We want to build a tracked remote-control mower for steep banks. It's for contractors who cut road verges, dykes and orchards, and for the hire firms that supply them, so expect a different operator every week and a mechanic with ordinary spanners. Today they send people onto slopes with brushcutters. We'd make about 300 a year. We have laser cutting, folding, rolling, welding, sawing, turning, milling and powder coating here. We buy from foundries, forges, gear cutters, spinners, plastics and rubber moulders and board makers.

It has to cut a 1000 mm swath and work on slopes up to 45 degrees, uphill, downhill and across, at 2.5 km/h or better. The operator sets the cutting height from the transmitter, at least from 30 to 150 mm. Blade tips must stay under 96.5 m/s, the limit our buyers work to. There's no mains on a verge, so I want two hours of ordinary mowing without a stop. It gets rain, dust, clippings, stones and hidden stumps. A stop button on the machine or a lost radio link must stop both travel and blades, and the machine must then hold on the slope by itself.

It travels on a small trailer with a bed 1.6 m by 1.6 m, so keep it inside that, and under 350 kg. Stay under 850 mm high with the antennas on, because of orchard branches. Soft banks shouldn't rut: 12 kPa on the level at most. Customers bring their own pair of satellite survey antennas, about 170 mm across with the 5/8-11 thread. To get a heading from them, their centres must be at least 750 mm apart.

---

**What 45 degrees asks for**

I size everything at the 350 kg limit. Straight up the slope, gravity pulls back with 350 × 9.81 × sin 45° = 2430 N. Across the slope, the machine tips about the lower track's outer edge, 710 mm from the middle, so the centre of gravity would have to be 710 mm up. The body ends at 560 mm, so there is margin. Lengthways the tracks touch the ground over 1113 mm, which is less generous, so the heavy units must sit low.

Two tracks 170 mm wide and 1113 mm long on the ground give 3434 N / 0.378 m² = 9 kPa.

**Where the power comes from**

A battery mower is the first alternative. Two hours at an average of 6 kW is 12 kWh, or about 80 kg of lithium cells at 150 Wh/kg, with nowhere to recharge. Petrol wins: a 12 kW vertical-shaft engine.

Travel could be hydrostatic, but pumps and hoses would have to follow an engine that moves with the deck. Electric travel needs only slack cables. The radio's commands reach the motors through electronic drivers, without valves, and spring-applied brakes close without power; each must hold 3.2 N m at its motor on 45 degrees. A 2.5 kW generator feeds a 48 V string of four lead-acid batteries. A fifth battery runs starter, clutch, lift, lamps and control.

**The engine rides on the deck**

With the engine fixed to the frame, the cutter belt would have to follow a deck that rises 160 mm and moves back 93 mm, on shaft centres of only 190 mm. I put engine and generator on the deck instead, so the belts keep their centres. The lift then carries more, and the bay must stay open on top: the engine's oil cap rises from 497 to 657 mm.

**One rotor, geared down**

Two smaller rotors would shorten the deck, but the tracks need that length anyway, and each extra rotor adds a spindle and a drive. One 1000 mm rotor straight on a 3600 rpm crankshaft would reach 188 m/s at the tips. Pulleys of 112 and 224 mm bring it to 1800 rpm and 94 m/s. The cutter's rated 60 N m is 11.3 kW, shared by two wedge belts.

Two knives of 6 mm wear steel swing back when they hit a stump. Knife and carrier bar are stepped by 12 mm, so the pivot bolts' heads run above the cut. The deck wall stands 10.5 mm outside the tip circle. Clippings leave through an 80 degree opening at the rear, behind a slit rubber curtain against stones. A thrown-object test must show whether it needs to be thicker.

**Lifting the deck evenly**

Slides would clog with clippings. Four bell cranks with 220 mm arms carry the deck as a parallelogram, with a cross shaft joining the front pair and tie rods leading to the rear pair. Allowing 100 kg for the deck and all on it, the worst torque on any slope is 981 N × 0.22 m = 216 N m. Two 2500 N actuators on levers of 107 mm at the ends of travel give 535 N m, more than twice what is needed. The stroke takes about 14 s, and self-locking screws hold the height.

**Driving the tracks**

A gear motor on the sprocket's own axis would sit 174 mm above the ground, in the path of the clippings. I mount it high in the bay and drive down by chain. A 1200 W motor at 3000 rpm, a 25:1 gearhead and 15 to 35 teeth give 51 rpm and, after losses of about 10%, 200 N m at the sprocket. At a radius of 153 mm, both sides pull 2610 N. That leaves 180 N for rolling drag at the full 350 kg. At the 400 N m peak the chain carries 400 / 0.0707 = 5.7 kN, against a strength of 29 kN.

The sprocket overhangs its outer bearing by 48 mm. The peak pull of 2.6 kN bends the 35 mm shaft to about 30 MPa, and the torque adds 48 MPa of shear; track preload and keyway notches are still to be worked in. The housing's nose sits in an eye of the track beam's inner cheek, so this pull goes into the beam and doesn't bend the side plate.

**Running gear without springs**

At 3 km/h I accept a rigid beam with three steel rollers per side. The idler slides over 50 mm, pushed by an M12 stud. The two nuts that set it are reached with a spanner through a window in the inner cheek.

**Processes for 300 a year**

Frame, deck, beams and skins are mostly laser-cut sheet, folded or rolled where needed. In frame and deck it is welded to sawn tube. The 5 mm S355 side plates take tapped threads directly. Pressing tools would hardly pay at this number.

Three shapes earn a sand casting: the ductile iron sprocket with its teeth cast in, the aluminium idler wheel, and an iron bearing housing that serves both sprocket shafts and the cutter spindle. They need draft and machined seats. Shafts, rollers and posts are turned. The bumper pads are moulded rubber, eight alike, and flat flaps are die-cut. Tracks, gear motors, engine, generator, clutch, actuators, belts and chains are bought.

**Fuel, cables and stopping**

The tank is a long channel across the machine and holds 5.96 × 13.76 × 94 cm = 7.7 litres. It has a self-closing pick-up near each end, so one lies low on a cross slope. Fuel hose and deck leads hang in slack loops between the motors. The leads are tied under the tank, and the generator's also on the engine plate.

The stop button has two poles. One drops the relay that feeds lift, clutch and starter. The other opens the travel contactor, cuts the brakes' supply so that they close, and earths the magneto. Neither needs firmware. If a lost radio link did, a controller that hangs could keep the machine running. The control board therefore carries a watchdog circuit outside the controller, with a relay contact in series with each pole. It opens both when the controller stops answering it or when the radio receiver's pulses cease, as they do without a valid signal. The contacts must close again only on a new start command; that latch isn't in the circuit yet.

**Antennas**

The masts stand on magnetic feet over the rear box, 892 mm apart. They lift the antennas' undersides to 690 mm, above the raised engine.

**Assembly and service**

The deck is built complete with engine and cutter, offered up from below and held by four pins. Then come lift rods and actuators, sprocket drives, track units, rear box, skins, tracks and antennas. Jack screws tension the chains and the cutter belts. The rear cover draws off rearward while still wired, and the batteries slide out behind it.

**Check against the brief**

- Swath: met, 1000 mm.
- Cutting height: met, 20 to 180 mm for the 30 to 150 mm asked.
- Tip speed: 94 m/s at 3600 rpm, which meets the limit of 96.5 m/s. The governor must keep the unloaded engine below 3680 rpm; to be tested.
- Speed: met on the level, 3 km/h against 2.5; to be tested on the steepest climb.
- 45 degrees: missed, because wet turf may not hold the tracks. At 350 kg the rated pull exceeds the slope's by 180 N. Whether that covers the tracks' drag is to be tested; if not, the motors must be stronger. Grip is to be tested, since rubber on grass must hold a friction coefficient of 1, and wet turf may not give it. Before release the frame must therefore get a winch whose line, anchored at the top of the bank and kept taut in step with travel, holds the machine when the tracks slip. It must lock when a stop cuts its power, and its weight comes out of the 30 kg left below the limit. The model doesn't have this winch. Still to be worked out are its pull, which must cover the slope's 2430 N, its place on the frame, the line's way past hood and antennas, its control, and how the line holds the machine on runs across the slope. Balance lengthways is to be worked out, the engine's lubrication at that angle released by its maker, and both are to be tested too.
- Trailer: met, 1420 mm wide and 1443 mm long over the pads, on 1600 by 1600 mm.
- Height: met, 744 mm of 850 mm.
- Mass: to be weighed with the winch. The budget is 280 kg, but my piece-by-piece estimate is nearer 320 kg without it. That is over budget, and 30 kg on an estimate doesn't show the limit met. If the scales don't either, frame and deck must lose weight.
- Ground pressure: met on the level as an average, 9 kPa at 350 kg against 12 kPa. The peaks under the wheels are to be tested.
- Two hours: to be tested. At 6 kW and 0.45 l/kWh the tank lasts about 2.8 h.
- Antenna spacing: met, 892 mm between centres, at least 750 mm asked.
- Rain, dust, clippings, stones and stumps: to be tested. The control board lies behind a cover with air slots and first needs a coating.
- Service: belts, chains, tracks and knives take ordinary spanners, hex keys and, for the belt cover, a screwdriver. New operators must still try the controls.
- Stopping and holding: stopping is provided for, also when the controller hangs. Holding is missed where the tracks slip, until the winch is worked out. Stopping times, also with the controller frozen, the radio off or both, and the hold of brakes and winch at 45 degrees are to be tested.

Three weak spots stay open. The tracks reach 210 mm beyond the swath on each side, so the mower can't cut close to a fence; the buyer must say if that will do. On a hard climb the generator takes more than 2.5 kW, which leaves the cutter less than 9.5 kW, a case for the mowing tests. And without springs, every stone is felt in the frame, whose welds need a fatigue sum.

design.py (build123d, millimetres) builds the pieces and their assembly, and ends with product, the parts list, where each made piece names the folder of its shop programs. Its other words: bodies: what moves as one, the first standing still; joins: how the copies of a body hold; joints: a tree, each at 0 in the pose drawn; loops: pins that close a linkage; couples: gears, screws, belts and cables; cables: drawn only; order: each copy with the way it comes from, and how far; show: about six seconds of the product at work; yearly: how many are made in a year; spec: the ratings, loads, sizes and flows of such a product; drives: what moves each axis; tools: tool points with their payload. Part 1 of 5:

FILE: design.py
"""Tracked remote-control slope mower, 1000 mm cut. x runs across the machine, y toward the rear, z up; the deck is at its lowest."""
from math import acos, asin, atan2, cos, degrees, dist, hypot, pi, radians, sin, sqrt, tan

from build123d import *


SIDES = (-1, 1)  # the machine's right, then its left
CLEAR = {3: 3.4, 4: 4.5, 5: 5.5, 6: 6.6, 8: 9, 10: 11, 12: 13}  # clearance holes
PITCH = {3: 0.5, 4: 0.7, 5: 0.8, 6: 1, 8: 1.25, 10: 1.5, 12: 1.75}
CLINCH_HOLE, SMALL_CLINCH_HOLE = 8.7, 5.4  # for M6 and M4 self-clinching nuts
SEAT, BUSH_SEAT = 0.01, 0.04  # interference: ball bearings, bronze bushes

# ---- Body
PLATE_OUT, PANEL_T, PANEL_GAP = 523.5, 1.2, 2  # rubber pads in the gap take up the width of the welded frame
BODY_IN = PLATE_OUT + PANEL_GAP
BODY_X, BODY_TOP, BODY_LOW, BODY_REAR = BODY_IN + PANEL_T, 560, 296, 600
SKIN, SKIN_BEND = 1.5, 2
SEAM_Y, SEAM_LOW_Y, SEAM_GAP, REAR_SEAM_Y = -130, -85, 2, 484
HOOD_R, HOOD_FLAT, HOOD_FALL, HOOD_RUN_OUT, HOOD_FLANGE = 1040, 20, 25.3, 12, 18
HOOD_LIP = 14  # its ends prop the side panels
NOSE_LOW_Y = -588
PANEL_FLANGE = 22
LAMP_X, LAMP_DROP, LAMP_D, LAMP_THREAD, LAMP_GASKET = 355, 81, 96, 80, (102, 1.5)
KNOCK_OUT_X, KNOCK_OUT = 210, (104, 72)
# vents: x, and the distance along the hood from its rear edge
SIDE_VENTS = (((405, 26), (206, 146), (205, 205), (405, 107)), ((339, 196), (195, 268), (193, 326), (335, 259)), ((291, 344), (175, 398), (172, 460), (287, 392)))
MIDDLE_VENTS = ((113, 162, 211), (100, 287, 335), (82, 410, 460))  # half width, from, to
VENT_CORNER, MESH_T, MESH_SLOT, MESH_PITCH, MESH_LAP = 5, 1, 2.5, 5, 12  # the fine mesh is cut as slots
REAR_TOP_Y, CONSOLE_Y, CONSOLE_Z, REAR_LIP = 490, 620, 424, 7  # the lip passes over the box, so the cover slides off rearward
AIR_SLOT, AIR_PITCH, DRIVER_AIR, BATTERY_AIR = (140, 6), 14, (55, 6), (370, 260, 3, 4)  # drop and rows; height, pitch, columns and rows
SWITCHES, AERIAL_AT = ((-100, 28), (-20, 28)), (60, 24)  # stop button, key switch, radio aerial: x, and the way down the console
AERIAL_D, AERIAL_HOLE, KNOB_D, KNOB_HOLE, COVER_TAIL = 6.35, 6.6, 40, 46, 456  # SMA bulkhead socket; the main switch stays in the box
SWITCH_D, SWITCH_HOLE = 22, 22.5  # IEC 60947-5-1 panel hole
HOOD_SCREWS, PANEL_SCREWS, REAR_SCREWS = ((-540, 409), (-304, 352)), ((13, 385), (450, 492)), ((519, 498),)  # M5, in wide holes that let the seams be set
MAST_X, MAST_Y, MAST_D, MAST_H, FOOT_D, FOOT_H = 446, 555, 22, 112, 88, 18
ANTENNA_D, ANTENNA_THREAD, ANTENNA_PITCH, ANTENNA_GRIP, MAST_NECK = 172, 15.875, 2.309, 14, 12.6  # 5/8-11 UNC survey thread
TRANSMITTER_AT, TRANSMITTER_TURN = (-8, 508), -6

# ---- Frame
PLATE_T = 5
PLATE_IN = PLATE_OUT - PLATE_T
TUBE, TUBE_WALL, TUBE_CORNER = 40, 2, 4
RAIL_Z, RAIL_REAR, FRONT_TUBE_Y, REAR_TUBE_Y = 315, 90, -540, 678
RAIL_X = PLATE_IN - TUBE / 2
RAIL_FRONT = FRONT_TUBE_Y + TUBE / 2
POST_D, POST_H = 25, 55
PLATE_OUTLINE = ((-568, 289), (-568, 428), (-520, 428), (-470, 368), (-30, 368), (-10, 404), (36, 404), (56, 368), (176, 368), (284, 486), (306, 486), (402, 412), (428, 412), (428, 516), (590, 516),
                 (590, 275), (708, 205), (708, 143), (620, 86), (500, 86), (420, 150), (40, 150), (-20, 76), (-329, 76), (-329, 165), (-490, 289))
PLATE_WINDOWS = ((485, 415, 74, 110),)  # y, z, length, height; between rail and posts the plate stays whole, as it carries the track unit

# ---- Running gear
TRACK_X, TRACK_W, TRACK_PITCH, TRACK_LINKS = 625, 170, 80, 38
TREAD_H, CARCASS, CORD = 12, 14, 5  # the cords lie CORD outside the inner face
BAR_W, BAR_H, HORN_IN, HORN_OUT, HORN_L, HORN_H, HORN_LEAD = 24, 14, 27.5, 41.5, 40, 22, (3.5, 10)  # the lead-in, and the height at which it starts
EDGE_RIB = (8, 10, 3)
TREAD_LUG = ((85, -20), (52, -20), (34, 6), (7, 6), (7, 20), (41, 20), (59, -6), (85, -6))
TRACK_T = TREAD_H + CARCASS
SPROCKET_TEETH, SPROCKET_R, SPROCKET_Y, IDLER_R, IDLER_Y = 12, 148, 565, 100, -548
SPROCKET_Z, IDLER_Z = TRACK_T + SPROCKET_R, TRACK_T + IDLER_R
SPROCKET_RIM, SPROCKET_BAND, SPROCKET_WEB, SPROCKET_HUB_D, KEYED_HUB = 2 * HORN_IN - 4, 16, 8, 58, 68  # the teeth fill the way between the horns
SPROCKET_WINDOWS, SPROCKET_WINDOWS_R, SPROCKET_WINDOW_R, GAP_DEEP, GAP_FLOOR, GAP_MOUTH = 6, 78, 32, 17, 11, 25  # the gaps' half widths come last
COVER_D, COVER_DEPTH, COVER_X, COVER_HOLES_R = 276, 24, 700, 108
ROLLER_R, ROLLER_W, ROLLER_GROOVE, ROLLER_CORE, ROLLER_RIM, ROLLER_HUB = 50, 52, 28, 56, 5, 36
ROLLER_YS, ROLLER_Z = (270, 60, -245), TRACK_T + ROLLER_R
ROLLER_PLATE_D, ROLLER_PLATE_T, ROLLER_EAR = 88, 4, (18, 44)
BEAM_T, BEAM_LOW, BEAM_TOP, BEAM_REAR, BEAM_WEB_END, BEAM_NOSE = 3, 70, 205, 414, -472, -592
BEAM_TOP_T, BEAM_TOP_BEND, BEAM_TOP_END, FORK_HALF = 2, 3, -560, 42  # the top strip ends over the idler, clear of the horns
BEAM_HALF = TRACK_X - PLATE_OUT - POST_H
BEAM_IN = BEAM_HALF - BEAM_T
BEAM_BOLTS = ((390, 175), (305, 175), (100, 175), (-45, 100), (-305, 100), (-305, 175))
GUIDE_TAB = (BEAM_BOLTS[3][0], 56, 40)  # y, length and lower edge; it keeps the horns in between two rollers
STAY_R, STAY_BOLT = 60, (478, 150)  # the inner cheek runs on to an eye round the sprocket's housing
SLEEVE_D, SLEEVE_WALL = 16, 2.5
AXLE_D, AXLE_COLLAR, WHEEL_BEARING, BEARING_SHOULDER = 20, 25, (20, 47, 14), 40  # 6204 C4: its play of 0.02 to 0.036 outlasts the 0.02 that the two seats close
IDLER_HUB, IDLER_W, IDLER_BODY, IDLER_GUIDE = 24, 32.5, 68, 56
IDLER_AXLE_HALF = BEAM_HALF + IDLER_HUB - 0.5
TENSION_BACK, TENSION_ON, LUG_Y, STUD_L, STUD_START = 43, 7, -380, 180, 20.5
STUD_FLAT, STUD_FLAT_W = 32.5, 22  # seat of the stud's lock nut on the idler housing
NUT_CAGE, LUG_LOW, LUG_T = 11.4, 30, 6  # between the two lugs that hold the tension nut, and their reach below the stud
INNER_WINDOWS = ((LUG_Y + 12, IDLER_Z, 64, 76), (-145, 138, 140, 80), (22, 160, 76, 40), (180, 135, 110, 76))  # y, z, length, height; behind the idler wheel, a spanner reaches the tension nuts through the first
SHAFT_D, SHAFT_COLLAR, SHAFT_BEARING = 35, 46, (35, 72, 17)  # 6207 C3: its play of 0.015 to 0.033 outlasts the 0.012 that the two seats close
KEY_W, KEY_H, KEY_DEEP, SHORT_KEY, LONG_KEY = 10, 8, 5, 36, 63  # DIN 6885; two long keys in each hub of the track drive bear 96 MPa at peak torque, the cutter's short one 44
HOUSING_L, HOUSING_D, HOUSING_FLANGE, HOUSING_FLANGE_T, HOUSING_SPIGOT, HOUSING_PCD = 62, 88, 130, 10, 84, 108
HOUSING_NOSE = 10  # turned to the spigot's size, for the eye of the inner cheek
WASHER_D, HUB_WASHER_D, WASHER_T, END_TAP = 40, 48, 4, 22

# ---- Track drive
CHAIN_PITCH, CHAIN_LINKS, PINION_TEETH, WHEEL_TEETH, CHAIN_X, CHAIN_WHEEL_T = 12.7, 78, 15, 35, 497, 7.2  # ISO 606 08B-1
PINION_R, WHEEL_R = (n * CHAIN_PITCH / (2 * pi) for n in (PINION_TEETH, WHEEL_TEETH))
CHAIN_HUB_D, CHAIN_HUB_SEAT = 60, 54
MOTOR_Y, MOTOR_Z, MOTOR_X = 302, 380, 468
CHAIN_RUN = dist((MOTOR_Y, MOTOR_Z), (SPROCKET_Y, SPROCKET_Z))
CHAIN_SLOPE = degrees(atan2(SPROCKET_Z - MOTOR_Z, SPROCKET_Y - MOTOR_Y))
GEARHEAD_L, MOTOR_L, BRAKE_L, MOTOR_D, GEARHEAD_PILOT, GEARHEAD_BOLTS, GEARHEAD_SHAFT, GEARHEAD_KEY = 104, 126, 44, 116, 70, 90, 25, 8
MOTOR_BRACKET_W, MOTOR_BRACKET_ENDS, CHAIN_TAKE_UP = 140, (-64, 80), 10  # the ends lie along the chain, from the motor
JACK_AT, JACK_OFF, JACK_LUG = 67, 9, (40, 18, 10)  # the screw that tensions the chain
GUARD_X, GUARD_R, GUARD_NOTCH, GUARD_SCREWS = 460, 84, (44, 32), ((150, 0), (215, 0))

# ---- Deck and lift
SWATH, CUT_LOW, LIFT = 1000, 20, 160
DECK_T, DECK_BEND, DECK_R, DECK_TOP, DECK_LOW = 2.5, 4, 513, 115, 17
APRON_TOP_Y, APRON_LOW_Y, LIP_Y = -531, -641, -672
PAD_W, PAD_PITCH, PAD_T, PAD_SCREW_Y, PAD_END = 103, 104, 8, -657, 525
PAD_XS = [-PAD_END + PAD_PITCH * (k + 0.5) for k in range(3)] + [PAD_END - PAD_PITCH * (k + 0.5) for k in range(5)]
APRON_SCREW_XS, APRON_SCREW_DROP = [55 * k for k in (-3.5, -2.5, -1.5, -0.5, 3, 4, 5)], 100
CHUTE_HALF, CHUTE_TOP = 40, 85  # the rear discharge: half its angle, and its upper edge
CURTAIN_HALF, CURTAIN_LOW, CURTAIN_STRIP, CURTAIN_SLIT, CURTAIN_STEP = 44, 14, 22, 1.5, 8
CURTAIN_SCREW_Z, CURTAIN_ANGLES = 99, [13.5 * k for k in range(-3, 4)]
CRANK_Y, CUTTER_CENTRES, GENERATOR_AT = 83, 190, (-277, 38)
SPINDLE_Y = CRANK_Y - CUTTER_CENTRES
BEARER_YS, STRINGER_X, PIN_Z = (-350, 185), 150, DECK_TOP + TUBE / 2
ARM, LEVER, TIE_LEVER, CRANK_T, CRANK_X = 220, 118, 72, 8, 452
ARM_DOWN = degrees(asin((RAIL_Z - PIN_Z) / ARM))
LIFT_ANGLE = ARM_DOWN - degrees(asin((RAIL_Z - PIN_Z - LIFT) / ARM))
ARM_END = (ARM * cos(radians(ARM_DOWN)), PIN_Z - RAIL_Z)
LEVER_END, TIE_END = ((r * sin(radians(LIFT_ANGLE / 2)), r * cos(radians(LIFT_ANGLE / 2))) for r in (LEVER, TIE_LEVER))
PIVOT_YS = [y - ARM_END[0] for y in BEARER_YS]
BEARER_END_X, BEARER_END_T = CRANK_X - 1, 10
HUB_D, HUB_L, HUB_SPIGOT, CROSS_SHAFT_D, CROSS_SHAFT_WALL = 32, 14, 23.8, 30, 3
PIVOT_D, PIVOT_BORE, PIVOT_GRIP, PIVOT_SHIM, ARM_BORE = 30, 20, 35, 2, 16  # shims of 0 to 4 take up the width of frame and cross shaft
ACTUATOR_L, ACTUATOR_STROKE, ACTUATOR_FORK = 230, 100, 25  # a fork at each end straddles crank and bracket
ACTUATOR_NOSE = (PIVOT_YS[0] + LEVER_END[0], RAIL_Z + LEVER_END[1])
ACTUATOR_TAIL = (ACTUATOR_NOSE[0] + ACTUATOR_L, ACTUATOR_NOSE[1])
ROD_END_L, ROD_END_W, ROD_END_GRIP, TIE_THREAD = 50, 16, 18, 36  # ISO 12240-4
TIE_SPAN = PIVOT_YS[1] - PIVOT_YS[0]
TIE_L = TIE_SPAN - 2 * (ROD_END_L - ROD_END_GRIP)
KNIFE_T, KNIFE_W, KNIFE_PIVOT, KNIFE_BORE, KNIFE_BEVEL, KNIFE_NECK, KNIFE_EDGE_FROM = 6, 70, 340, 24, 30, 50, 70
KNIFE_RISE, KNIFE_RAMP, KNIFE_BEND, CARRIER_RAMP = 12, (32, 62), 24, (110, 230)  # knife and carrier are stepped, so that the bolt's head runs above the cut
CARRIER_T, CARRIER_Z, CARRIER_PCD, CARRIER_PILOT, KNIFE_HOLE = 10, 26.5, 58, 25, 17  # the last is reamed for the bolt's fitted shank
SPINDLE_FLANGE, SPINDLE_FLANGE_T, WRAP_D, WRAP_WALL, WRAP_H = 80, 10, 100, 3, 32
PULLEY_Z = DECK_TOP - DECK_T + PLATE_T  # top of the upper bearing
PULLEY_HUB, BELT_Z, BELT_PITCH, CUTTER_PULLEY_R, CLUTCH_PULLEY_R = 40, 139, 12, 112, 56  # ISO 4183 SPZ; each of the two belts carries 6.2 kW
BELT_ZS = [BELT_Z + s * BELT_PITCH / 2 for s in SIDES]
GENERATOR_BELT_Z, GENERATOR_PULLEY_R, GENERATOR_BOLTS, GENERATOR_SHAFT = 201, 45, 60, 19
ENGINE_POST_H, ENGINE_PLATE_T = 60, 6  # a belt passes between clutch and deck
ENGINE_PLATE_Z = DECK_TOP + TUBE + ENGINE_POST_H
ENGINE_Z = ENGINE_PLATE_Z + ENGINE_PLATE_T
ENGINE_PCD, CRANKSHAFT_D, CRANKSHAFT_L = 254, 25.4, 80  # SAE J609 base and shaft
CLUTCH_ARM, CLUTCH_TURN = 125, degrees(atan2(GENERATOR_AT[1] - CRANK_Y, GENERATOR_AT[0]))  # the clutch's anchor stands inside the generator belt's loop
ENGINE_PLATE_OUTLINE = ((174, -60), (174, 228), (126, 228), (110, 194), (-110, 194), (-126, 228), (-174, 228), (-174, 118), (-325, 118), (-392, 10), (-392, -60))
ENGINE_HOLE, GENERATOR_PILOT, CUTTER_TAKE_UP, GENERATOR_TAKE_UP = 160, 70, 34, 30  # half of each slot lets the belt over the rim, half tightens it
STRINGER_XS, FRONT_POST_Y = (-STRINGER_X, STRINGER_X, -370), -27
DRAIN_D, DRAIN_OFF = 10, 35  # at each end of the two trays that bearers and stringers make on the deck
DRAINS = [((STRINGER_XS[0] + x) / 2, y) for x in STRINGER_XS[1:] for y in (BEARER_YS[0] + DRAIN_OFF, BEARER_YS[1] - DRAIN_OFF)]
ENGINE_POSTS = [(x, FRONT_POST_Y) for x in STRINGER_XS] + [(s * STRINGER_X, BEARER_YS[1]) for s in SIDES]
BELT_JACK_Y, BELT_JACK_Z = BEARER_YS[1] + POST_D / 2, ENGINE_PLATE_Z - JACK_LUG[1] / 2  # where two screws push the engine plate off the rear posts
BELT_LUG_Y = BELT_JACK_Y + CUTTER_TAKE_UP / 2 + 1
BELT_COVER_FRONT, BELT_COVER_HALF, BELT_COVER_RISE, BELT_COVER_SCREW_YS = -325, STRINGER_X - TUBE / 2 - 2, 17, (-305, -230)
BELT_COVER_SCREWS = [(s * STRINGER_X, y) for s in SIDES for y in BELT_COVER_SCREW_YS]
FAN_D, FAN_Z, OIL_AT = 260, 244, (168, 48)
EXHAUST_AT, EXHAUST_BOLTS, EXHAUST_FLANGE = (-209, -235, 85), 27, (76, 44, 5)  # the muffler's outlet, from the engine's base
PIPE_D, PIPE_WALL, PIPE_BEND, PIPE_LEG = 28, 1.5, 56, 45
PIPE_TURN, PIPE_FALL = 80, 20  # the tail pipe blows forward over the deck and out beside the flaps, so that the gas has cooled when it meets the grass
PIPE_Y, PIPE_Z = CRANK_Y + EXHAUST_AT[1], ENGINE_Z + EXHAUST_AT[2]
BOW_R, BOW_Y, BOW_T, BOW_LOW, BOW_HALF = 700, -622, 4, 253, 29
FLAP_T, FLAP_W, FLAP_STEP, FLAP_LOW, FLAP_SCREW_Z, FLAP_STRIP = 3, 60, 5.2, 226, 271, 28
FLAP_ANGLES = [FLAP_STEP * k for k in range(-5, 6)]
POINTED_FLAP, STRIP_T, STRIP_HALF = 3, 2, BOW_HALF - 0.5
CRESCENT_T = 3  # the plate that carries the bow
CRESCENT_Z = RAIL_Z - TUBE / 2 - CRESCENT_T

# ---- Rear box and tank
BOX_Y, BOX_LOW, BOX_WING_Z, BOX_TOP, BOX_HALF, BOX_LIP = 495, 285, 350, 551, 457, 28
BOX_SCREWS, LIP_SCREW_XS, LIP_SCREW_Z = ((540, 370), (540, 460)), (-380, 0, 380), 268  # the lip hangs down, so that the batteries slide out over it
BOX_SHIM, LEDGE_T, LEDGE_L = 1.5, 3, 106  # the box stands on two ledges, and shims take up the frame's width
WING_X = PLATE_IN - BOX_SHIM
GROMMET_X, GROMMET_ZS, GROMMET_HOLE, GROMMET_BORE = 493, (474, 384), 30, 25
GROMMETS = [(s * GROMMET_X, z) for z in GROMMET_ZS for s in SIDES]
TANK_T, TANK_FRONT, TANK_HALF, TANK_LOW, TANK_TOP = 1.2, 433, 470, 405, 545
TANK_BACK = BOX_Y - TANK_T
TANK_SCREW_X, TANK_SCREW_ZS = 496, (424, 526)
TANK_SCREWS = [(s * TANK_SCREW_X, z) for s in SIDES for z in TANK_SCREW_ZS]
FILLER_AT, FILLER_D, FILLER_BORE, FILLER_H, FILLER_THREAD = (412, 464), 42, 34, 36, 14
OUTLET_X, OUTLET_Y, OUTLET_D, OUTLET_L, OUTLET_SPIGOT, OUTLET_THREAD = 430, 470, 24, 14, 20, 16  # one at each end, so that one lies low on any slope; M16 x 1.5
COCK_X, HOSE_Z, COCK_STUDS = -115, 372, 20
BATTERY, BATTERY_CLAMP, MAT_T = (181, 77, 167), (464, 388), 3  # 12 V 20 Ah case
BATTERY_XS, BATTERY_Z = [k * BATTERY[0] for k in range(-2, 3)], BOX_LOW + SKIN + MAT_T
CHASSIS_T, CHASSIS_Z, CHASSIS_SIZE, CHASSIS_OFF = 3, 506, (950, 88), 10
CHASSIS_Y = BOX_Y + CHASSIS_OFF + CHASSIS_T
CHASSIS_POSTS = [(x, CHASSIS_Z + z) for x, z in ((-307, 30), (-307, -30), (-131, 30), (-131, -30), (133, 0), (307, 30), (307, -30))]
UNITS = {"driver": ((-393, 393), 160, 64, 30), "contactor": ((-267,), 66, 46, 36), "switch": ((-181,), 94, 70, 40), "fuse": ((-110,), 40, 60, 26),
         "satellite": ((190,), 100, 60, 25), "radio": ((272,), 56, 30, 15)}  # places in x, then length, width, height; all stay 15 or more off the axes of the battery screws
SWITCH_STUDS = (22, -24, 14)  # the main switch's two M8 studs: x and z from its middle, and their height
EAR, EAR_T = 12, 2.5
LOOM_X, LOOM_Y, LOOM_Z, LOOM_FALL, CLIP_YS = PLATE_IN - 9, 330, 489, 0.06, (220, 60)  # the looms along the walls of the bay
LAMP_CLIP = (-535, 377)  # y and z on the side plate; it keeps the lamp's lead outboard of the lift
UNDER_TANK, TANK_MOUNT_XS, DECK_MOUNT = 442, (-390, -210, 110, 390), (-126, 155)  # the deck's leads are tied under the tank and on the engine plate, so that their loops hang between the motors
BUNDLE_D, BUNDLE_OFF, TIE_MOUNT, CABLE_TIE = 20, TANK_LOW - GROMMET_ZS[1], (30, 8, 1.5), (4.8, 1.2)  # the mount's length, width and thickness; the tie's width and thickness
BOARD_X, BOARD_SIZE, BOARD_HOLES, BOARD_T, BOARD_OFF = 21, (210, 84), (100, 74), 1.6, 10
PLUG_H, LOAD_ROW, SIGNAL_ROW = 9, -33, 35
PLUGS = {**{name: (x, LOAD_ROW) for name, x in (("supply", -16), ("engine", -85), ("clutch", -66), ("right lamp", -51), ("left lamp", -39), ("right actuator", 36), ("left actuator", 52))},
         **{name: (x, SIGNAL_ROW) for name, x in (("stop", -84), ("contactor", -65), ("right driver", -46), ("satellite", 30), ("radio", 50), ("left driver", 72))}}  # x and z from the board's middle

UP = (Align.CENTER, Align.CENTER, Align.MIN)
DOWN = (Align.CENTER, Align.CENTER, Align.MAX)
CUT = Mode.SUBTRACT


def polar(r, angle):
    return r * cos(radians(angle)), r * sin(radians(angle))


def across(x=0):
    """Sketch plane with (y, z) in it, at x."""
    return Plane.YZ.offset(x)


def facing(y=0):
    """Plane with (x, z) in it, at y; its normal points forward."""
    return Plane.XZ.offset(-y)


def folded(points, t, radius):
    """Section of a bent sheet: one face runs through the points, the metal lies to its left, and each corner has that inner radius."""
    p = [Vector(*q) for q in points]
    ways = [(b - a).normalized() for a, b in zip(p, p[1:])]
    left = [Vector(-w.Y, w.X) for w in ways]
    radii = radius if isinstance(radius, tuple) else (radius,) * (len(p) - 2)
    rims = []
    for off in (0, t):
        at, edges = p[0] + left[0] * off, []
        for k, r in enumerate(radii):
            turn = atan2(ways[k].cross(ways[k + 1]).Z, ways[k].dot(ways[k + 1]))
            reach = r + t if turn > 0 else -r
            centre = p[k + 1] - ways[k] * abs(reach * tan(turn / 2)) + left[k] * reach
            a, m, b = (centre - n * (reach - off) for n in (left[k], (left[k] + left[k + 1]).normalized(), left[k + 1]))
            edges += [Edge.make_line(at, a), Edge.make_three_point_arc(a, m, b)]
            at = b
        rims.append(edges + [Edge.make_line(at, p[-1] + left[-1] * off)])
    ends = [Edge.make_line(q, q + n * t) for q, n in ((p[0], left[0]), (p[-1], left[-1]))]
    return Face(Wire(rims[0] + rims[1] + ends))


def outline(points, corner=0):
    """A closed outline with rounded corners; a point's third number is a radius of its own."""
    if sum(a[0] * b[1] - b[0] * a[1] for a, b in zip(points, (*points[1:], points[0]))) < 0:
        points = points[::-1]
    face = Face(Wire.make_polygon([p[:2] for p in points]))
    for x, y, radius in (p for p in points if len(p) == 3):
        face = face.fillet_2d(radius, face.vertices().sort_by_distance((x, y, 0))[:1])
    return face.fillet_2d(corner, face.vertices()) if corner else face


def oblong(half, low, high, corner=0):
    """A rectangle that is centred across and runs from low to high."""
    return outline([(-half, low), (half, low), (half, high), (-half, high)], corner)


def around(a, ra, b, rb):
    """The outline that a belt takes round two circles."""
    way, lean = degrees(atan2(b[1] - a[1], b[0] - a[0])), degrees(acos((ra - rb) / dist(a, b)))
    on = lambda c, r, angle: Vector(*c) + Vector(*polar(r, way + angle))
    return Face(Wire([Edge.make_three_point_arc(on(a, ra, lean), on(a, ra, 180), on(a, ra, -lean)), Edge.make_line(on(a, ra, -lean), on(b, rb, -lean)),
                      Edge.make_three_point_arc(on(b, rb, -lean), on(b, rb, 0), on(b, rb, lean)), Edge.make_line(on(b, rb, lean), on(a, ra, lean))]))


def links(a, ra, b, rb, count, start=0.0):
    """Evenly spaced places on that outline, as (point, outward angle); the first lies on circle a, where the belt runs on to it."""
    way, lean = degrees(atan2(b[1] - a[1], b[0] - a[0])), degrees(acos((ra - rb) / dist(a, b)))
    span = dist(a, b) * sin(radians(lean))
    runs = (ra * radians(360 - 2 * lean), span, rb * radians(2 * lean), span)
    places = []
    for k in range(count):
        s, leg = (k + start) * sum(runs) / count, 0
        while s > runs[leg]:
            s, leg = s - runs[leg], leg + 1
        centre, r, angle = ((a, ra, lean + degrees(s / ra)), (a, ra, -lean), (b, rb, degrees(s / rb) - lean), (b, rb, lean))[leg]
        point = Vector(*centre) + Vector(*polar(r, way + angle)) + Vector(*polar(s * (leg % 2), way + angle + 90))
        places.append(((point.X, point.Y), way + angle))
    return places


def half_section(profile, corner=0):
    """An (r, z) profile, ready to be revolved about z."""
    return Plane.XZ * outline(profile, corner)


def both_ways(half):
    """A profile that is the same on both sides of z = 0, from its upper half."""
    return [*half, *((r, -z, *radius) for r, z, *radius in reversed(half))]


def shaft_end(r, z, way=1, chamfer=1):
    """The chamfered end of a shaft with its M10 tapped hole, from the outside in."""
    return [(r, z - way * chamfer), (r - chamfer, z), (5, z), (5, z - way * END_TAP), (4.25, z - way * END_TAP), (4.25, z - way * (END_TAP + 4)), (0, z - way * (END_TAP + 6.5))]


TRACK_LOOP = ((SPROCKET_Y, SPROCKET_Z), SPROCKET_R + CORD, (IDLER_Y, IDLER_Z), IDLER_R + CORD)
CHAIN_LOOP = ((MOTOR_Y, MOTOR_Z), PINION_R, (SPROCKET_Y, SPROCKET_Z), WHEEL_R)
TRACK_BARS = links(*TRACK_LOOP, TRACK_LINKS)
SPROCKET_PHASE = TRACK_BARS[3][1]  # keyway, a gap of the sprocket and a gap of the chain wheel lie in line
CHAIN_ROLLERS = links(*CHAIN_LOOP, CHAIN_LINKS, (SPROCKET_PHASE - links(*CHAIN_LOOP, CHAIN_LINKS)[42][1]) * WHEEL_TEETH / 360 % 1)
PINION_PHASE = CHAIN_ROLLERS[3][1]
ON_CHAIN = Pos(MOTOR_Y, MOTOR_Z) * Rot(0, 0, CHAIN_SLOPE)  # in a (y, z) sketch: along the chain from the motor



def make_side_plate():
    with BuildPart() as plate:
        with BuildSketch(across()):
            add(outline(PLATE_OUTLINE, 10))
            for y, z, length, height in PLATE_WINDOWS:
                with Locations((y, z)):
                    RectangleRounded(length, height, 25, mode=CUT)
            with Locations(ON_CHAIN):  # reaches the gearhead's bolts
                RectangleRounded(GEARHEAD_BOLTS + 30, GEARHEAD_BOLTS + 20, 10, mode=CUT)
            with Locations((SPROCKET_Y, SPROCKET_Z)):
                Circle(HOUSING_SPIGOT / 2 + 0.2, mode=CUT)
                with PolarLocations(HOUSING_PCD / 2, 4, 45):
                    Circle(CLEAR[8] / 2, mode=CUT)
            with Locations([(y, RAIL_Z) for y in PIVOT_YS]):
                Circle(PIVOT_D / 2 + 0.2, mode=CUT)
            with Locations(*HOOD_SCREWS, *PANEL_SCREWS, *REAR_SCREWS):  # M5
                Circle(2.5, mode=CUT)
            with Locations(*BOX_SCREWS):  # M6
                Circle(3, mode=CUT)
            with Locations(*BEAM_BOLTS, STAY_BOLT):  # the posts' pilots
                Circle(PILOT_HOLE / 2, mode=CUT)
        extrude(amount=PLATE_T / 2, both=True)
    return plate.part


def tube_section():
    with BuildSketch() as section:
        RectangleRounded(TUBE, TUBE, TUBE_CORNER)
        RectangleRounded(TUBE - 2 * TUBE_WALL, TUBE - 2 * TUBE_WALL, TUBE_CORNER - TUBE_WALL, mode=CUT)
    return section.face()


def make_cross_tube():
    with BuildPart() as tube:
        extrude(across() * tube_section(), PLATE_IN, both=True)
        Cylinder(2, TUBE, align=DOWN, mode=CUT)  # vent
    return tube.part


def make_side_rail():
    with BuildPart() as rail:
        extrude(facing(RAIL_REAR) * tube_section(), RAIL_REAR - RAIL_FRONT)
        with Locations(across()), Locations([(y, 0) for y in PIVOT_YS]):
            Cylinder(PIVOT_D / 2, TUBE, mode=CUT)
    return rail.part


POST_PILOT, POST_PILOT_L, PILOT_HOLE = 12, 2, 12.3


def pillar(height):
    r = POST_D / 2
    with BuildPart() as post:
        revolve(half_section([(0, -POST_PILOT_L), (POST_PILOT / 2 - 0.5, -POST_PILOT_L), (POST_PILOT / 2, 0.5 - POST_PILOT_L), (POST_PILOT / 2, 0), (r, 0), *shaft_end(r, height, chamfer=0.5)]), Axis.Z)
    return post.part


def make_post():
    return pillar(POST_H)


def make_engine_post():
    return pillar(ENGINE_POST_H)


PIVOT_L, PIVOT_FLOOR = TUBE + PLATE_T, 27


def make_pivot_sleeve():
    r, bore = PIVOT_D / 2 - 0.05, PIVOT_BORE / 2
    with BuildPart() as sleeve:
        revolve(half_section([(bore + 0.5, 0), (r - 0.5, 0), (r, 0.5), (r, PIVOT_L - 0.5), (r - 0.5, PIVOT_L), (12.5, PIVOT_L), (12.5, PIVOT_FLOOR), (bore, PIVOT_FLOOR), (bore, 0.5)]), Axis.Z)
    return sleeve.part


def make_motor_bracket():
    """A channel along the chain; the gear motor slides in its slots."""
    w, h, (start, end) = MOTOR_BRACKET_W / 2, PLATE_IN - MOTOR_X, MOTOR_BRACKET_ENDS
    with BuildPart() as bracket:
        extrude(across(start) * folded([(-w, h), (-w, 0), (w, 0), (w, h)], PLATE_T, 5), end - start, dir=(1, 0, 0))
        with BuildSketch():
            SlotCenterToCenter(CHAIN_TAKE_UP, GEARHEAD_PILOT + 0.5)
            with GridLocations(GEARHEAD_BOLTS, GEARHEAD_BOLTS, 2, 2):
                SlotCenterToCenter(CHAIN_TAKE_UP, CLEAR[8])
        extrude(amount=PLATE_T, mode=CUT)
    return bracket.part


def make_jack_lug():
    """Its M8 screw pushes the gear motor against the chain's pull."""
    with BuildPart() as lug:
        with BuildSketch():
            Rectangle(*JACK_LUG[:2])
            Circle(4, mode=CUT)
        extrude(amount=JACK_LUG[2])
    return lug.part


GUARD_OFF, GUARD_POST_D, GUARD_TAP = PLATE_IN - GUARD_X - SKIN, 14, 14


def make_guard_post():
    with BuildPart() as post:
        Cylinder(GUARD_POST_D / 2, GUARD_OFF, align=UP)
        with Locations((0, 0, GUARD_OFF)):
            Cylinder(3, GUARD_TAP, align=DOWN, mode=CUT)
            Cylinder(2.5, GUARD_TAP + 4, align=DOWN, mode=CUT)
    return post.part


def chain_case(less=0):
    """The outline of the chain's case, from the motor bracket round the chain wheel."""
    start = MOTOR_BRACKET_ENDS[1] + 2
    with BuildSketch() as case:
        add(around((start, 0), MOTOR_BRACKET_W / 2 - less, (CHAIN_RUN, 0), GUARD_R - less))
        split(bisect_by=across(start))
    return case.face()


def make_chain_guard():
    with BuildPart() as guard:
        with BuildSketch():
            add(chain_case())
            with Locations(*GUARD_SCREWS):
                Circle(CLEAR[6] / 2, mode=CUT)
            with Locations((CHAIN_RUN, 0)):  # for the chain hub
                Circle(CHAIN_HUB_SEAT / 2 + 2, mode=CUT)
            with Locations((MOTOR_BRACKET_ENDS[1] + 2, 0)):  # for the jack screw's head
                RectangleRounded(*GUARD_NOTCH, 5, mode=CUT)
        extrude(amount=SKIN)
    return guard.part


def make_guard_wall():
    """Welded to the chain guard, it shuts the chain in against the side plate."""
    with BuildPart() as wall:
        with BuildSketch():
            add(chain_case())
            add(chain_case(SKIN), mode=CUT)
        extrude(amount=GUARD_OFF - 1)
    return wall.part


LEDGE_W = PLATE_IN - BOX_HALF - 2


def make_box_ledge():
    """Carries the rear box, and shuts the end of its floor."""
    with BuildPart() as ledge:
        with BuildSketch():
            RectangleRounded(LEDGE_W, LEDGE_L, 2)
        extrude(amount=LEDGE_T)
    return ledge.part


ACTUATOR_EYE_H = ACTUATOR_TAIL[1] - RAIL_Z - TUBE / 2


def make_actuator_bracket():
    foot, half, neck = PLATE_IN - CRANK_X - 10, 40, 14
    top = ACTUATOR_EYE_H + neck
    with BuildPart() as bracket:
        extrude(facing() * folded([(0, top), (0, 0), (foot, 0)], CRANK_T, 10), half, both=True)
        with BuildSketch(across()):
            for s in SIDES:
                add(outline([(s * half, 36), (s * neck, ACTUATOR_EYE_H - 24), (s * neck, top - 6), (s * (neck - 6), top), (s * half, top)]))
            with Locations((0, ACTUATOR_EYE_H)):
                Circle(ARM_BORE / 2)
        extrude(amount=CRANK_T, mode=CUT)
    return bracket.part


def bow_band(r, t, half):
    ends = [polar(q, -90 + a) for q in (r, r + t) for a in (-half, 0, half)]
    return Face(Wire([Edge.make_three_point_arc(*ends[:3]), Edge.make_line(ends[2], ends[5]), Edge.make_three_point_arc(*ends[:2:-1]), Edge.make_line(ends[3], ends[0])]))


def on_bow(angle, r=BOW_R, z=FLAP_SCREW_Z):
    """A place on the bow, with its z pointing outward and its y up."""
    return Plane((*polar(r, angle - 90), z), (*polar(1, angle), 0), (*polar(1, angle - 90), 0)).location


def make_guard_bow():
    with BuildPart() as bow:
        extrude(Pos(0, 0, BOW_LOW) * bow_band(BOW_R - BOW_T, BOW_T, BOW_HALF), CRESCENT_Z - BOW_LOW, dir=(0, 0, 1))
        with Locations([on_bow(a) for a in FLAP_ANGLES]):
            Cylinder(CLEAR[6] / 2, 3 * BOW_T, mode=CUT)
    return bow.part


def make_bow_plate():
    with BuildPart() as plate:
        with BuildSketch():
            Circle(BOW_R)
            with Locations((0, RAIL_FRONT - 4 - BOW_Y - BOW_R)):
                Rectangle(2 * BOW_R * sin(radians(BOW_HALF)) + 8, BOW_R, align=(Align.CENTER, Align.MAX), mode=Mode.INTERSECT)
        extrude(amount=CRESCENT_T)
    return plate.part


def make_flap_strip():
    with BuildPart() as strip:
        extrude(Pos(0, 0, FLAP_SCREW_Z) * bow_band(BOW_R + FLAP_T, STRIP_T, STRIP_HALF), FLAP_STRIP / 2, both=True)
        with Locations([on_bow(a, BOW_R + FLAP_T) for a in FLAP_ANGLES]):
            Cylinder(CLEAR[6] / 2, 8, mode=CUT)
    return strip.part


FLAP_HEAD = 17


def make_flap():
    with BuildPart() as flap:
        with BuildSketch():
            add(oblong(FLAP_W / 2, FLAP_LOW - FLAP_SCREW_Z, FLAP_HEAD, 3))
            Circle(CLEAR[6] / 2, mode=CUT)
        extrude(amount=FLAP_T)
    return flap.part


POINT_BEND, POINT_KNEE = 72, -25
POINT_BLADE = ((FLAP_W / 2, -14), (14, -72), (-40, -54), (-76, -18), (-FLAP_W / 2, -14))


def make_pointed_flap():
    """This flap stands forward in a point."""
    way = polar(1, 180 - POINT_BEND)
    blade = Plane((0, POINT_KNEE, 0), (1, 0, 0), (0, way[1], -way[0]))
    with BuildPart() as flap:
        extrude(across() * folded([(POINT_KNEE + 16 * way[0], 16 * way[1]), (POINT_KNEE, 0), (FLAP_HEAD, 0)], FLAP_T, 10), FLAP_W / 2, both=True)
        with BuildSketch(blade):
            add(outline(POINT_BLADE))
        extrude(amount=FLAP_T)
        Cylinder(CLEAR[6] / 2, 3 * FLAP_T, mode=CUT)
    return flap.part


# ================================================================ Running gear

def make_track():
    """Rubber on steel cords: drive bars and two rows of guide horns inside, two staggered rows of zigzag lugs outside."""
    a, ra, b, rb = TRACK_LOOP
    loop = lambda off: across() * around(a, ra + off - CORD, b, rb + off - CORD)
    frame = lambda place, off: Plane((0, *place[0]), (1, 0, 0), (0, *polar(1, place[1]))).offset(off - CORD)
    with BuildPart() as tread:
        for s, start in zip(SIDES, (0.25, 0.75)):
            lug = Solid.extrude(outline([(s * x, y) for x, y in TREAD_LUG]), (0, 0, TREAD_H + 4))
            add([frame(place, CARCASS - 4) * lug for place in links(*TRACK_LOOP, TRACK_LINKS, start)])
        extrude(loop(TRACK_T), TRACK_W, both=True, mode=Mode.INTERSECT)
    tooth = lambda x0, x1, half, h: Solid.extrude(across(x0) * outline([(-half, 3), (half, 3), (half - 6, -h), (6 - half, -h)]), (x1 - x0, 0, 0))
    with BuildPart() as horns:  # they stand between the bars, beside the sprocket's teeth
        add(tooth(HORN_IN, HORN_OUT, HORN_L / 2, HORN_H))
        extrude(facing() * outline([(HORN_IN, -HORN_LEAD[1]), (HORN_IN + HORN_LEAD[0], -HORN_H), (HORN_IN, -HORN_H)]), HORN_OUT, both=True, mode=CUT)
        with Locations((TRACK_W / 2, 0, 0)):  # a rib on the edge
            Box(*EDGE_RIB[:2], 2 * EDGE_RIB[2], align=(Align.MAX, Align.CENTER, Align.CENTER))
        mirror(about=Plane.YZ)
    bar = tooth(-BAR_W / 2, BAR_W / 2, 14, BAR_H)
    with BuildPart() as track:
        extrude(loop(CARCASS) - loop(0), TRACK_W / 2, both=True)
        add([*tread.solids(), *(frame(place, 0) * bar for place in TRACK_BARS), *(frame(place, 0) * horn for place in links(*TRACK_LOOP, TRACK_LINKS, 0.5) for horn in horns.solids())])
    return track.part


def beam_side(windows, stay=False):
    """Two cheeks, a top strip, two lugs and six sleeves are welded to a beam."""
    with BuildPart() as cheek:
        with BuildSketch(across()):
            add(outline([(BEAM_REAR, BEAM_LOW, 6), (BEAM_REAR, BEAM_TOP, 3), (BEAM_WEB_END, BEAM_TOP, 30), (BEAM_NOSE, IDLER_Z + FORK_HALF, 6), (BEAM_NOSE, IDLER_Z - FORK_HALF, 6), (BEAM_WEB_END, BEAM_LOW, 30)]))
            add(Pos(GUIDE_TAB[0], 0) * oblong(GUIDE_TAB[1] / 2, GUIDE_TAB[2], BEAM_TOP - 40, 12))
            if stay:
                add(around((BEAM_REAR - 30, (BEAM_LOW + BEAM_TOP) / 2), STAY_R + 5, (SPROCKET_Y, SPROCKET_Z), STAY_R))
                with Locations((SPROCKET_Y, SPROCKET_Z)):
                    Circle(HOUSING_SPIGOT / 2 + 0.2, mode=CUT)
                with Locations(STAY_BOLT):
                    Circle(CLEAR[10] / 2, mode=CUT)
            with Locations((IDLER_Y + TENSION_BACK - 60, IDLER_Z)):  # fork for the idler
                SlotCenterToCenter(120, IDLER_GUIDE + 0.5, mode=CUT)
            with Locations([(y, ROLLER_Z - 10) for y in ROLLER_YS]):  # notches for the roller axles
                SlotCenterToCenter(20, AXLE_D + 0.3, rotation=90, mode=CUT)
            with Locations([(y + ROLLER_EAR[0], ROLLER_Z + ROLLER_EAR[1]) for y in ROLLER_YS]):
                Circle(CLEAR[6] / 2, mode=CUT)
            with Locations(*BEAM_BOLTS):
                Circle(CLEAR[10] / 2, mode=CUT)
            for y, z, length, height in windows:
                with Locations((y, z)):
                    RectangleRounded(length, height, min(length, height) / 6, mode=CUT)
        extrude(amount=BEAM_T / 2, both=True)
    return cheek.part


def make_beam_cheek():
    return beam_side(())


def make_inner_cheek():
    """Its eye takes the track's pull from the sprocket's housing straight into the beam, so that the side plate isn't bent."""
    return beam_side(INNER_WINDOWS, stay=True)


def make_beam_top():
    """Its folded nose is welded between the fork's upper prongs, and takes the idler's side load."""
    fall = (BEAM_TOP - IDLER_Z - FORK_HALF) * (BEAM_WEB_END - BEAM_TOP_END) / (BEAM_WEB_END - BEAM_NOSE)
    section = folded([(BEAM_REAR - 3, BEAM_TOP_T), (BEAM_WEB_END, BEAM_TOP_T), (BEAM_TOP_END, BEAM_TOP_T - fall)], BEAM_TOP_T, BEAM_TOP_BEND)
    with BuildPart() as top:
        extrude(across() * section, BEAM_IN, both=True)
    return top.part


def make_beam_sleeve():
    with BuildPart() as sleeve:
        Cylinder(SLEEVE_D / 2, 2 * BEAM_IN)
        Cylinder(SLEEVE_D / 2 - SLEEVE_WALL, 2 * BEAM_IN, mode=CUT)
    return sleeve.part


def make_tension_lug():
    top = BEAM_TOP - BEAM_TOP_T - IDLER_Z
    with BuildPart() as lug:
        with BuildSketch():
            add(outline([(BEAM_IN, -LUG_LOW), (BEAM_IN, top - 6), (BEAM_IN - 6, top), (6 - BEAM_IN, top), (-BEAM_IN, top - 6), (-BEAM_IN, -LUG_LOW)]))
            Circle(CLEAR[12] / 2, mode=CUT)
        extrude(amount=LUG_T)
    return lug.part


def bearing_bores(half):
    """Upper half of a bore with a 6204 seat at each end, from the mouth inward."""
    seat = (WHEEL_BEARING[1] - SEAT) / 2
    return [(seat + 0.5, half), (seat, half - 0.5), (seat, half - WHEEL_BEARING[2]), (BEARING_SHOULDER / 2, half - WHEEL_BEARING[2])]


def make_roller():
    """Two cupped flanges, with a groove between them for the drive bars."""
    half, groove, hub, cup = ROLLER_W / 2, ROLLER_GROOVE / 2, ROLLER_HUB / 2, ROLLER_R - ROLLER_RIM
    with BuildPart() as roller:
        revolve(half_section(both_ways([(ROLLER_CORE / 2, groove), (ROLLER_R, groove), (ROLLER_R, half - 1.5), (ROLLER_R - 1.5, half), (cup, half), (cup - 1, hub), *bearing_bores(hub)])), Axis.Z)
    return roller.part


def axle(collar, half):
    r = (AXLE_D + SEAT) / 2
    with BuildPart() as part:
        revolve(half_section(both_ways([(AXLE_COLLAR / 2, collar), (r, collar), *shaft_end(r, half)])), Axis.Z)
    return part.part


def make_roller_axle():
    return axle(ROLLER_HUB / 2 - WHEEL_BEARING[2], BEAM_HALF)


def make_idler_axle():
    return axle(BEAM_HALF - WHEEL_BEARING[2], IDLER_AXLE_HALF)


ROLLER_SPACER = (25, 2, BEAM_IN - ROLLER_HUB / 2)  # tube, wall, length


def tube_piece(d, wall, length):
    with BuildPart() as part:
        Cylinder(d / 2, length, align=UP)
        Cylinder(d / 2 - wall, length, align=UP, mode=CUT)
    return part.part


def make_roller_spacer():
    return tube_piece(*ROLLER_SPACER)


def make_roller_plate():
    with BuildPart() as plate:
        with BuildSketch(across()):
            add(around((0, 0), ROLLER_PLATE_D / 2, ROLLER_EAR, 13))
            Circle(CLEAR[10] / 2, mode=CUT)
            with Locations(ROLLER_EAR):
                Circle(CLEAR[6] / 2, mode=CUT)
        extrude(amount=ROLLER_PLATE_T / 2, both=True)
    return plate.part


def make_idler_housing():
    guide, body = IDLER_GUIDE / 2, IDLER_BODY / 2
    with BuildPart() as housing:
        revolve(half_section(both_ways([(body, BEAM_IN - 1.5), (body - 1, BEAM_IN - 0.5), (guide, BEAM_IN - 0.5), (guide, BEAM_HALF - 0.5), (guide - 0.5, BEAM_HALF), *bearing_bores(BEAM_HALF)])), Axis.Z)
        with Locations(across(STUD_FLAT)):
            Box(IDLER_BODY, STUD_FLAT_W, body, align=UP, mode=CUT)
            Cylinder(6, STUD_FLAT, align=DOWN, mode=CUT)  # M12 for the tension stud
    return housing.part


IDLER_BORE, IDLER_RECESS, IDLER_RIM = 20.05, 76, 2.5


def idler_profile():
    """The faces that stay as cast: the pocket from hub to rim, and the outer face from the tread to the recess."""
    return [(21, IDLER_RIM), (23, 16, 4), (41, 16, 4), (47, IDLER_W - 7, 4), (82, IDLER_W - 7, 6), (91, 20, 6), (92.5, IDLER_RIM)], [(IDLER_R, 26), (84, IDLER_W, 12), (IDLER_RECESS / 2, IDLER_W)]


def make_idler_wheel():
    bore, (pocket, outside) = IDLER_BORE / 2, idler_profile()
    with BuildPart() as wheel:
        revolve(half_section([(bore, 0.5), (bore + 0.5, 0), (13.5, 0), (13.5, IDLER_RIM), *pocket, (IDLER_R, IDLER_RIM), *outside, (IDLER_RECESS / 2, IDLER_HUB), (bore, IDLER_HUB)]), Axis.Z)
    return wheel.part


HUB_BORE = SHAFT_D + 0.04
KEYWAY_TO = SHAFT_D / 2 + 3.3


def sprocket_casting(hub):
    """The sprocket as cast, parted at z = 0, with a hub of that length."""
    rim, band, web, r = SPROCKET_RIM / 2, SPROCKET_BAND / 2, SPROCKET_WEB / 2, SPROCKET_R - 0.1
    half = [(r - 0.6, rim), (r - 8, rim, 3), (r - GAP_DEEP + 1, band + 3, 6), (r - 28, web, 6), (SPROCKET_HUB_D / 2 + 1, web, 6), (SPROCKET_HUB_D / 2, hub / 2), (0, hub / 2)]
    gap = lambda z, more: Pos(0, 0, z) * outline(both_ways([(r + 5, GAP_MOUTH + more), (r - GAP_DEEP - more, GAP_FLOOR + more)]))
    with BuildPart() as gaps:
        loft([gap(-rim - 1, 0.7), gap(0, 0), gap(rim + 1, 0.7)], ruled=True)
    with BuildPart() as window:
        revolve(half_section([(SPROCKET_WINDOW_R, 0), *both_ways([(SPROCKET_WINDOW_R + 0.5, band), (0, band)])]), Axis.Z)
    with BuildPart() as casting:
        revolve(half_section([(r, 0), *both_ways(half)]), Axis.Z)
        with PolarLocations(0, SPROCKET_TEETH):
            add(gaps.part, mode=CUT)
        with PolarLocations(SPROCKET_WINDOWS_R, SPROCKET_WINDOWS, 180 / SPROCKET_WINDOWS):
            add(window.part, mode=CUT)
    return casting.part


def make_sprocket():
    bore, half = HUB_BORE / 2, KEYED_HUB / 2
    with BuildPart() as sprocket:
        add(sprocket_casting(KEYED_HUB))
        revolve(half_section(both_ways([(0, half), (bore + 1, half), (bore, half - 1)])), Axis.Z, mode=CUT)
        Box(2 * KEYWAY_TO, KEY_W, KEYED_HUB, mode=CUT)
    return sprocket.part


COVER_BEND, COVER_DRAFT, COVER_HOLE, COVER_HOLES = 8, 2, 16, 8


def make_sprocket_cover():
    with BuildPart() as cover:
        revolve(Plane.XZ * folded([(CLEAR[10] / 2, 0), (COVER_D / 2 - COVER_DRAFT, 0), (COVER_D / 2, COVER_DEPTH)], SKIN, COVER_BEND), Axis.Z)
        with PolarLocations(COVER_HOLES_R, COVER_HOLES):
            Cylinder(COVER_HOLE / 2, 4 * SKIN, mode=CUT)
    return cover.part


COVER_SPACER = (45, 3, COVER_X - SKIN - WASHER_T - TRACK_X - KEYED_HUB / 2)


def make_cover_spacer():
    return tube_piece(*COVER_SPACER)


HOUSING_DRAFT, HOUSING_CORE = 1.5, 62


def housing_outside():
    """The faces that stay as cast, from the flange's rim to the nose."""
    r = HOUSING_D / 2
    return [(HOUSING_FLANGE / 2, HOUSING_FLANGE_T), (r + HOUSING_DRAFT, HOUSING_FLANGE_T, 2.5), (r, HOUSING_L)]

def make_bearing_housing():
    """z = 0 is the flange's seat. One piece serves both sprocket shafts and the cutter spindle."""
    seat, width, spigot = (SHAFT_BEARING[1] - SEAT) / 2, SHAFT_BEARING[2], HOUSING_SPIGOT / 2
    step = HOUSING_D / 2 + HOUSING_DRAFT * HOUSING_NOSE / (HOUSING_L - HOUSING_FLANGE_T)
    nose = [(step, HOUSING_L - HOUSING_NOSE), (spigot, HOUSING_L - HOUSING_NOSE), (spigot, HOUSING_L - 1), (spigot - 1, HOUSING_L)]
    with BuildPart() as housing:
        revolve(half_section([(seat + 0.5, -PLATE_T), (spigot - 0.5, -PLATE_T), (spigot, 0.5 - PLATE_T), (spigot, 0), (HOUSING_FLANGE / 2, 0), *housing_outside()[:-1], *nose, (seat + 0.5, HOUSING_L), (seat, HOUSING_L - 0.5),
                              (seat, HOUSING_L - width), (HOUSING_CORE / 2 + 2, HOUSING_L - width), (HOUSING_CORE / 2 + 2, width - PLATE_T), (seat, width - PLATE_T), (seat, 0.5 - PLATE_T)]), Axis.Z)
        with PolarLocations(HOUSING_PCD / 2, 4, 45):
            Cylinder(CLEAR[8] / 2, HOUSING_FLANGE_T, align=UP, mode=CUT)
    return housing.part


BEARING_SPACER = (42, 3, HOUSING_L + PLATE_T - 2 * SHAFT_BEARING[2])


def make_bearing_spacer():
    return tube_piece(*BEARING_SPACER)


def key_seat(z, length):
    """The pocket for a key on a shaft's +x side, with its middle at z."""
    with BuildPart() as pocket:
        with BuildSketch(across(SHAFT_D / 2 - KEY_DEEP)), Locations((0, z)):
            SlotOverall(length, KEY_W, rotation=90)
        extrude(amount=KEY_H)
    return pocket.part


# along the sprocket shaft z is the distance from the side plate's outer face
CHAIN_HUB_Z = -PLATE_T - KEYED_HUB
SPROCKET_SEAT = TRACK_X - KEYED_HUB / 2 - PLATE_OUT
SHAFT_ENDS = (CHAIN_HUB_Z + 1, SPROCKET_SEAT + KEYED_HUB - 1)
SHAFT_KEYS = (((SHAFT_ENDS[0] - PLATE_T) / 2, LONG_KEY), (SPROCKET_SEAT + KEYED_HUB / 2 - 0.5, LONG_KEY))
CHAIN_HUB_STEP = CHAIN_X + CHAIN_WHEEL_T / 2 - PLATE_OUT


def make_sprocket_shaft():
    r, collar = (SHAFT_D + SEAT) / 2, SHAFT_COLLAR / 2
    with BuildPart() as shaft:
        revolve(half_section([*shaft_end(r, SHAFT_ENDS[0], -1)[::-1], (r, HOUSING_L), (collar, HOUSING_L), (collar, SPROCKET_SEAT), (r, SPROCKET_SEAT), *shaft_end(r, SHAFT_ENDS[1])]), Axis.Z)
        with PolarLocations(0, 2):
            add([key_seat(*key) for key in SHAFT_KEYS], mode=CUT)
    return shaft.part


def make_chain_hub():
    """A plate wheel is welded against its step; its nose bears on the bearing's inner ring."""
    bore, seat, r, nose = HUB_BORE / 2, CHAIN_HUB_SEAT / 2 - 0.05, CHAIN_HUB_D / 2, SHAFT_COLLAR / 2
    low, high = CHAIN_HUB_Z, -PLATE_T
    with BuildPart() as hub:
        revolve(half_section([(bore + 0.5, low), (seat - 1, low), (seat, low + 1), (seat, CHAIN_HUB_STEP), (r, CHAIN_HUB_STEP), (r, high - 4), (nose, high - 4), (nose, high),
                              (bore + 0.5, high), (bore, high - 0.5), (bore, low + 0.5)]), Axis.Z)
        with Locations((0, 0, low)):
            Box(2 * KEYWAY_TO, KEY_W, KEYED_HUB, align=UP, mode=CUT)
    return hub.part


# ================================================================ Lift

def make_crank():
    """Bell crank: the long arm carries the deck, the short one takes tie rod and actuator."""
    with BuildPart() as crank:
        with BuildSketch(across()):
            add([around((0, 0), 24, ARM_END, 17), around((0, 0), 24, LEVER_END, 15)])
            Circle(HUB_SPIGOT / 2 + 0.2, mode=CUT)
            with Locations(ARM_END, LEVER_END):
                Circle(ARM_BORE / 2, mode=CUT)
            with Locations(TIE_END):  # M10
                Circle(5, mode=CUT)
        extrude(amount=CRANK_T / 2, both=True)
    return crank.part


HUB_SPIGOT_L = 18


def make_crank_hub():
    r, spigot = HUB_D / 2, HUB_SPIGOT / 2
    with BuildPart() as hub:
        revolve(half_section([(6, -HUB_SPIGOT_L), (spigot - 1, -HUB_SPIGOT_L), (spigot, 1 - HUB_SPIGOT_L), (spigot, 0), (r, 0), (r, HUB_L - 1), (r - 1, HUB_L), (6, HUB_L)]), Axis.Z)
    return hub.part


def make_cross_shaft():
    return tube_piece(CROSS_SHAFT_D, CROSS_SHAFT_WALL, 2 * CRANK_X)


def make_tie_rod():
    with BuildPart() as rod:
        Cylinder(6, TIE_L, align=UP)
    return rod.part



DECK_SECTION = [(SPINDLE_Y + DECK_R, DECK_TOP), (APRON_TOP_Y, DECK_TOP), (APRON_LOW_Y, DECK_LOW + DECK_T), (LIP_Y, DECK_LOW + DECK_T)]
DECK_REAR = Pos(0, SPINDLE_Y, 0) * Rot(0, 0, 180)  # turns a band that is drawn like the bow to the deck's rear


def on_apron(x):
    return on_slope(*DECK_SECTION[1:3], x, APRON_SCREW_DROP, -1)
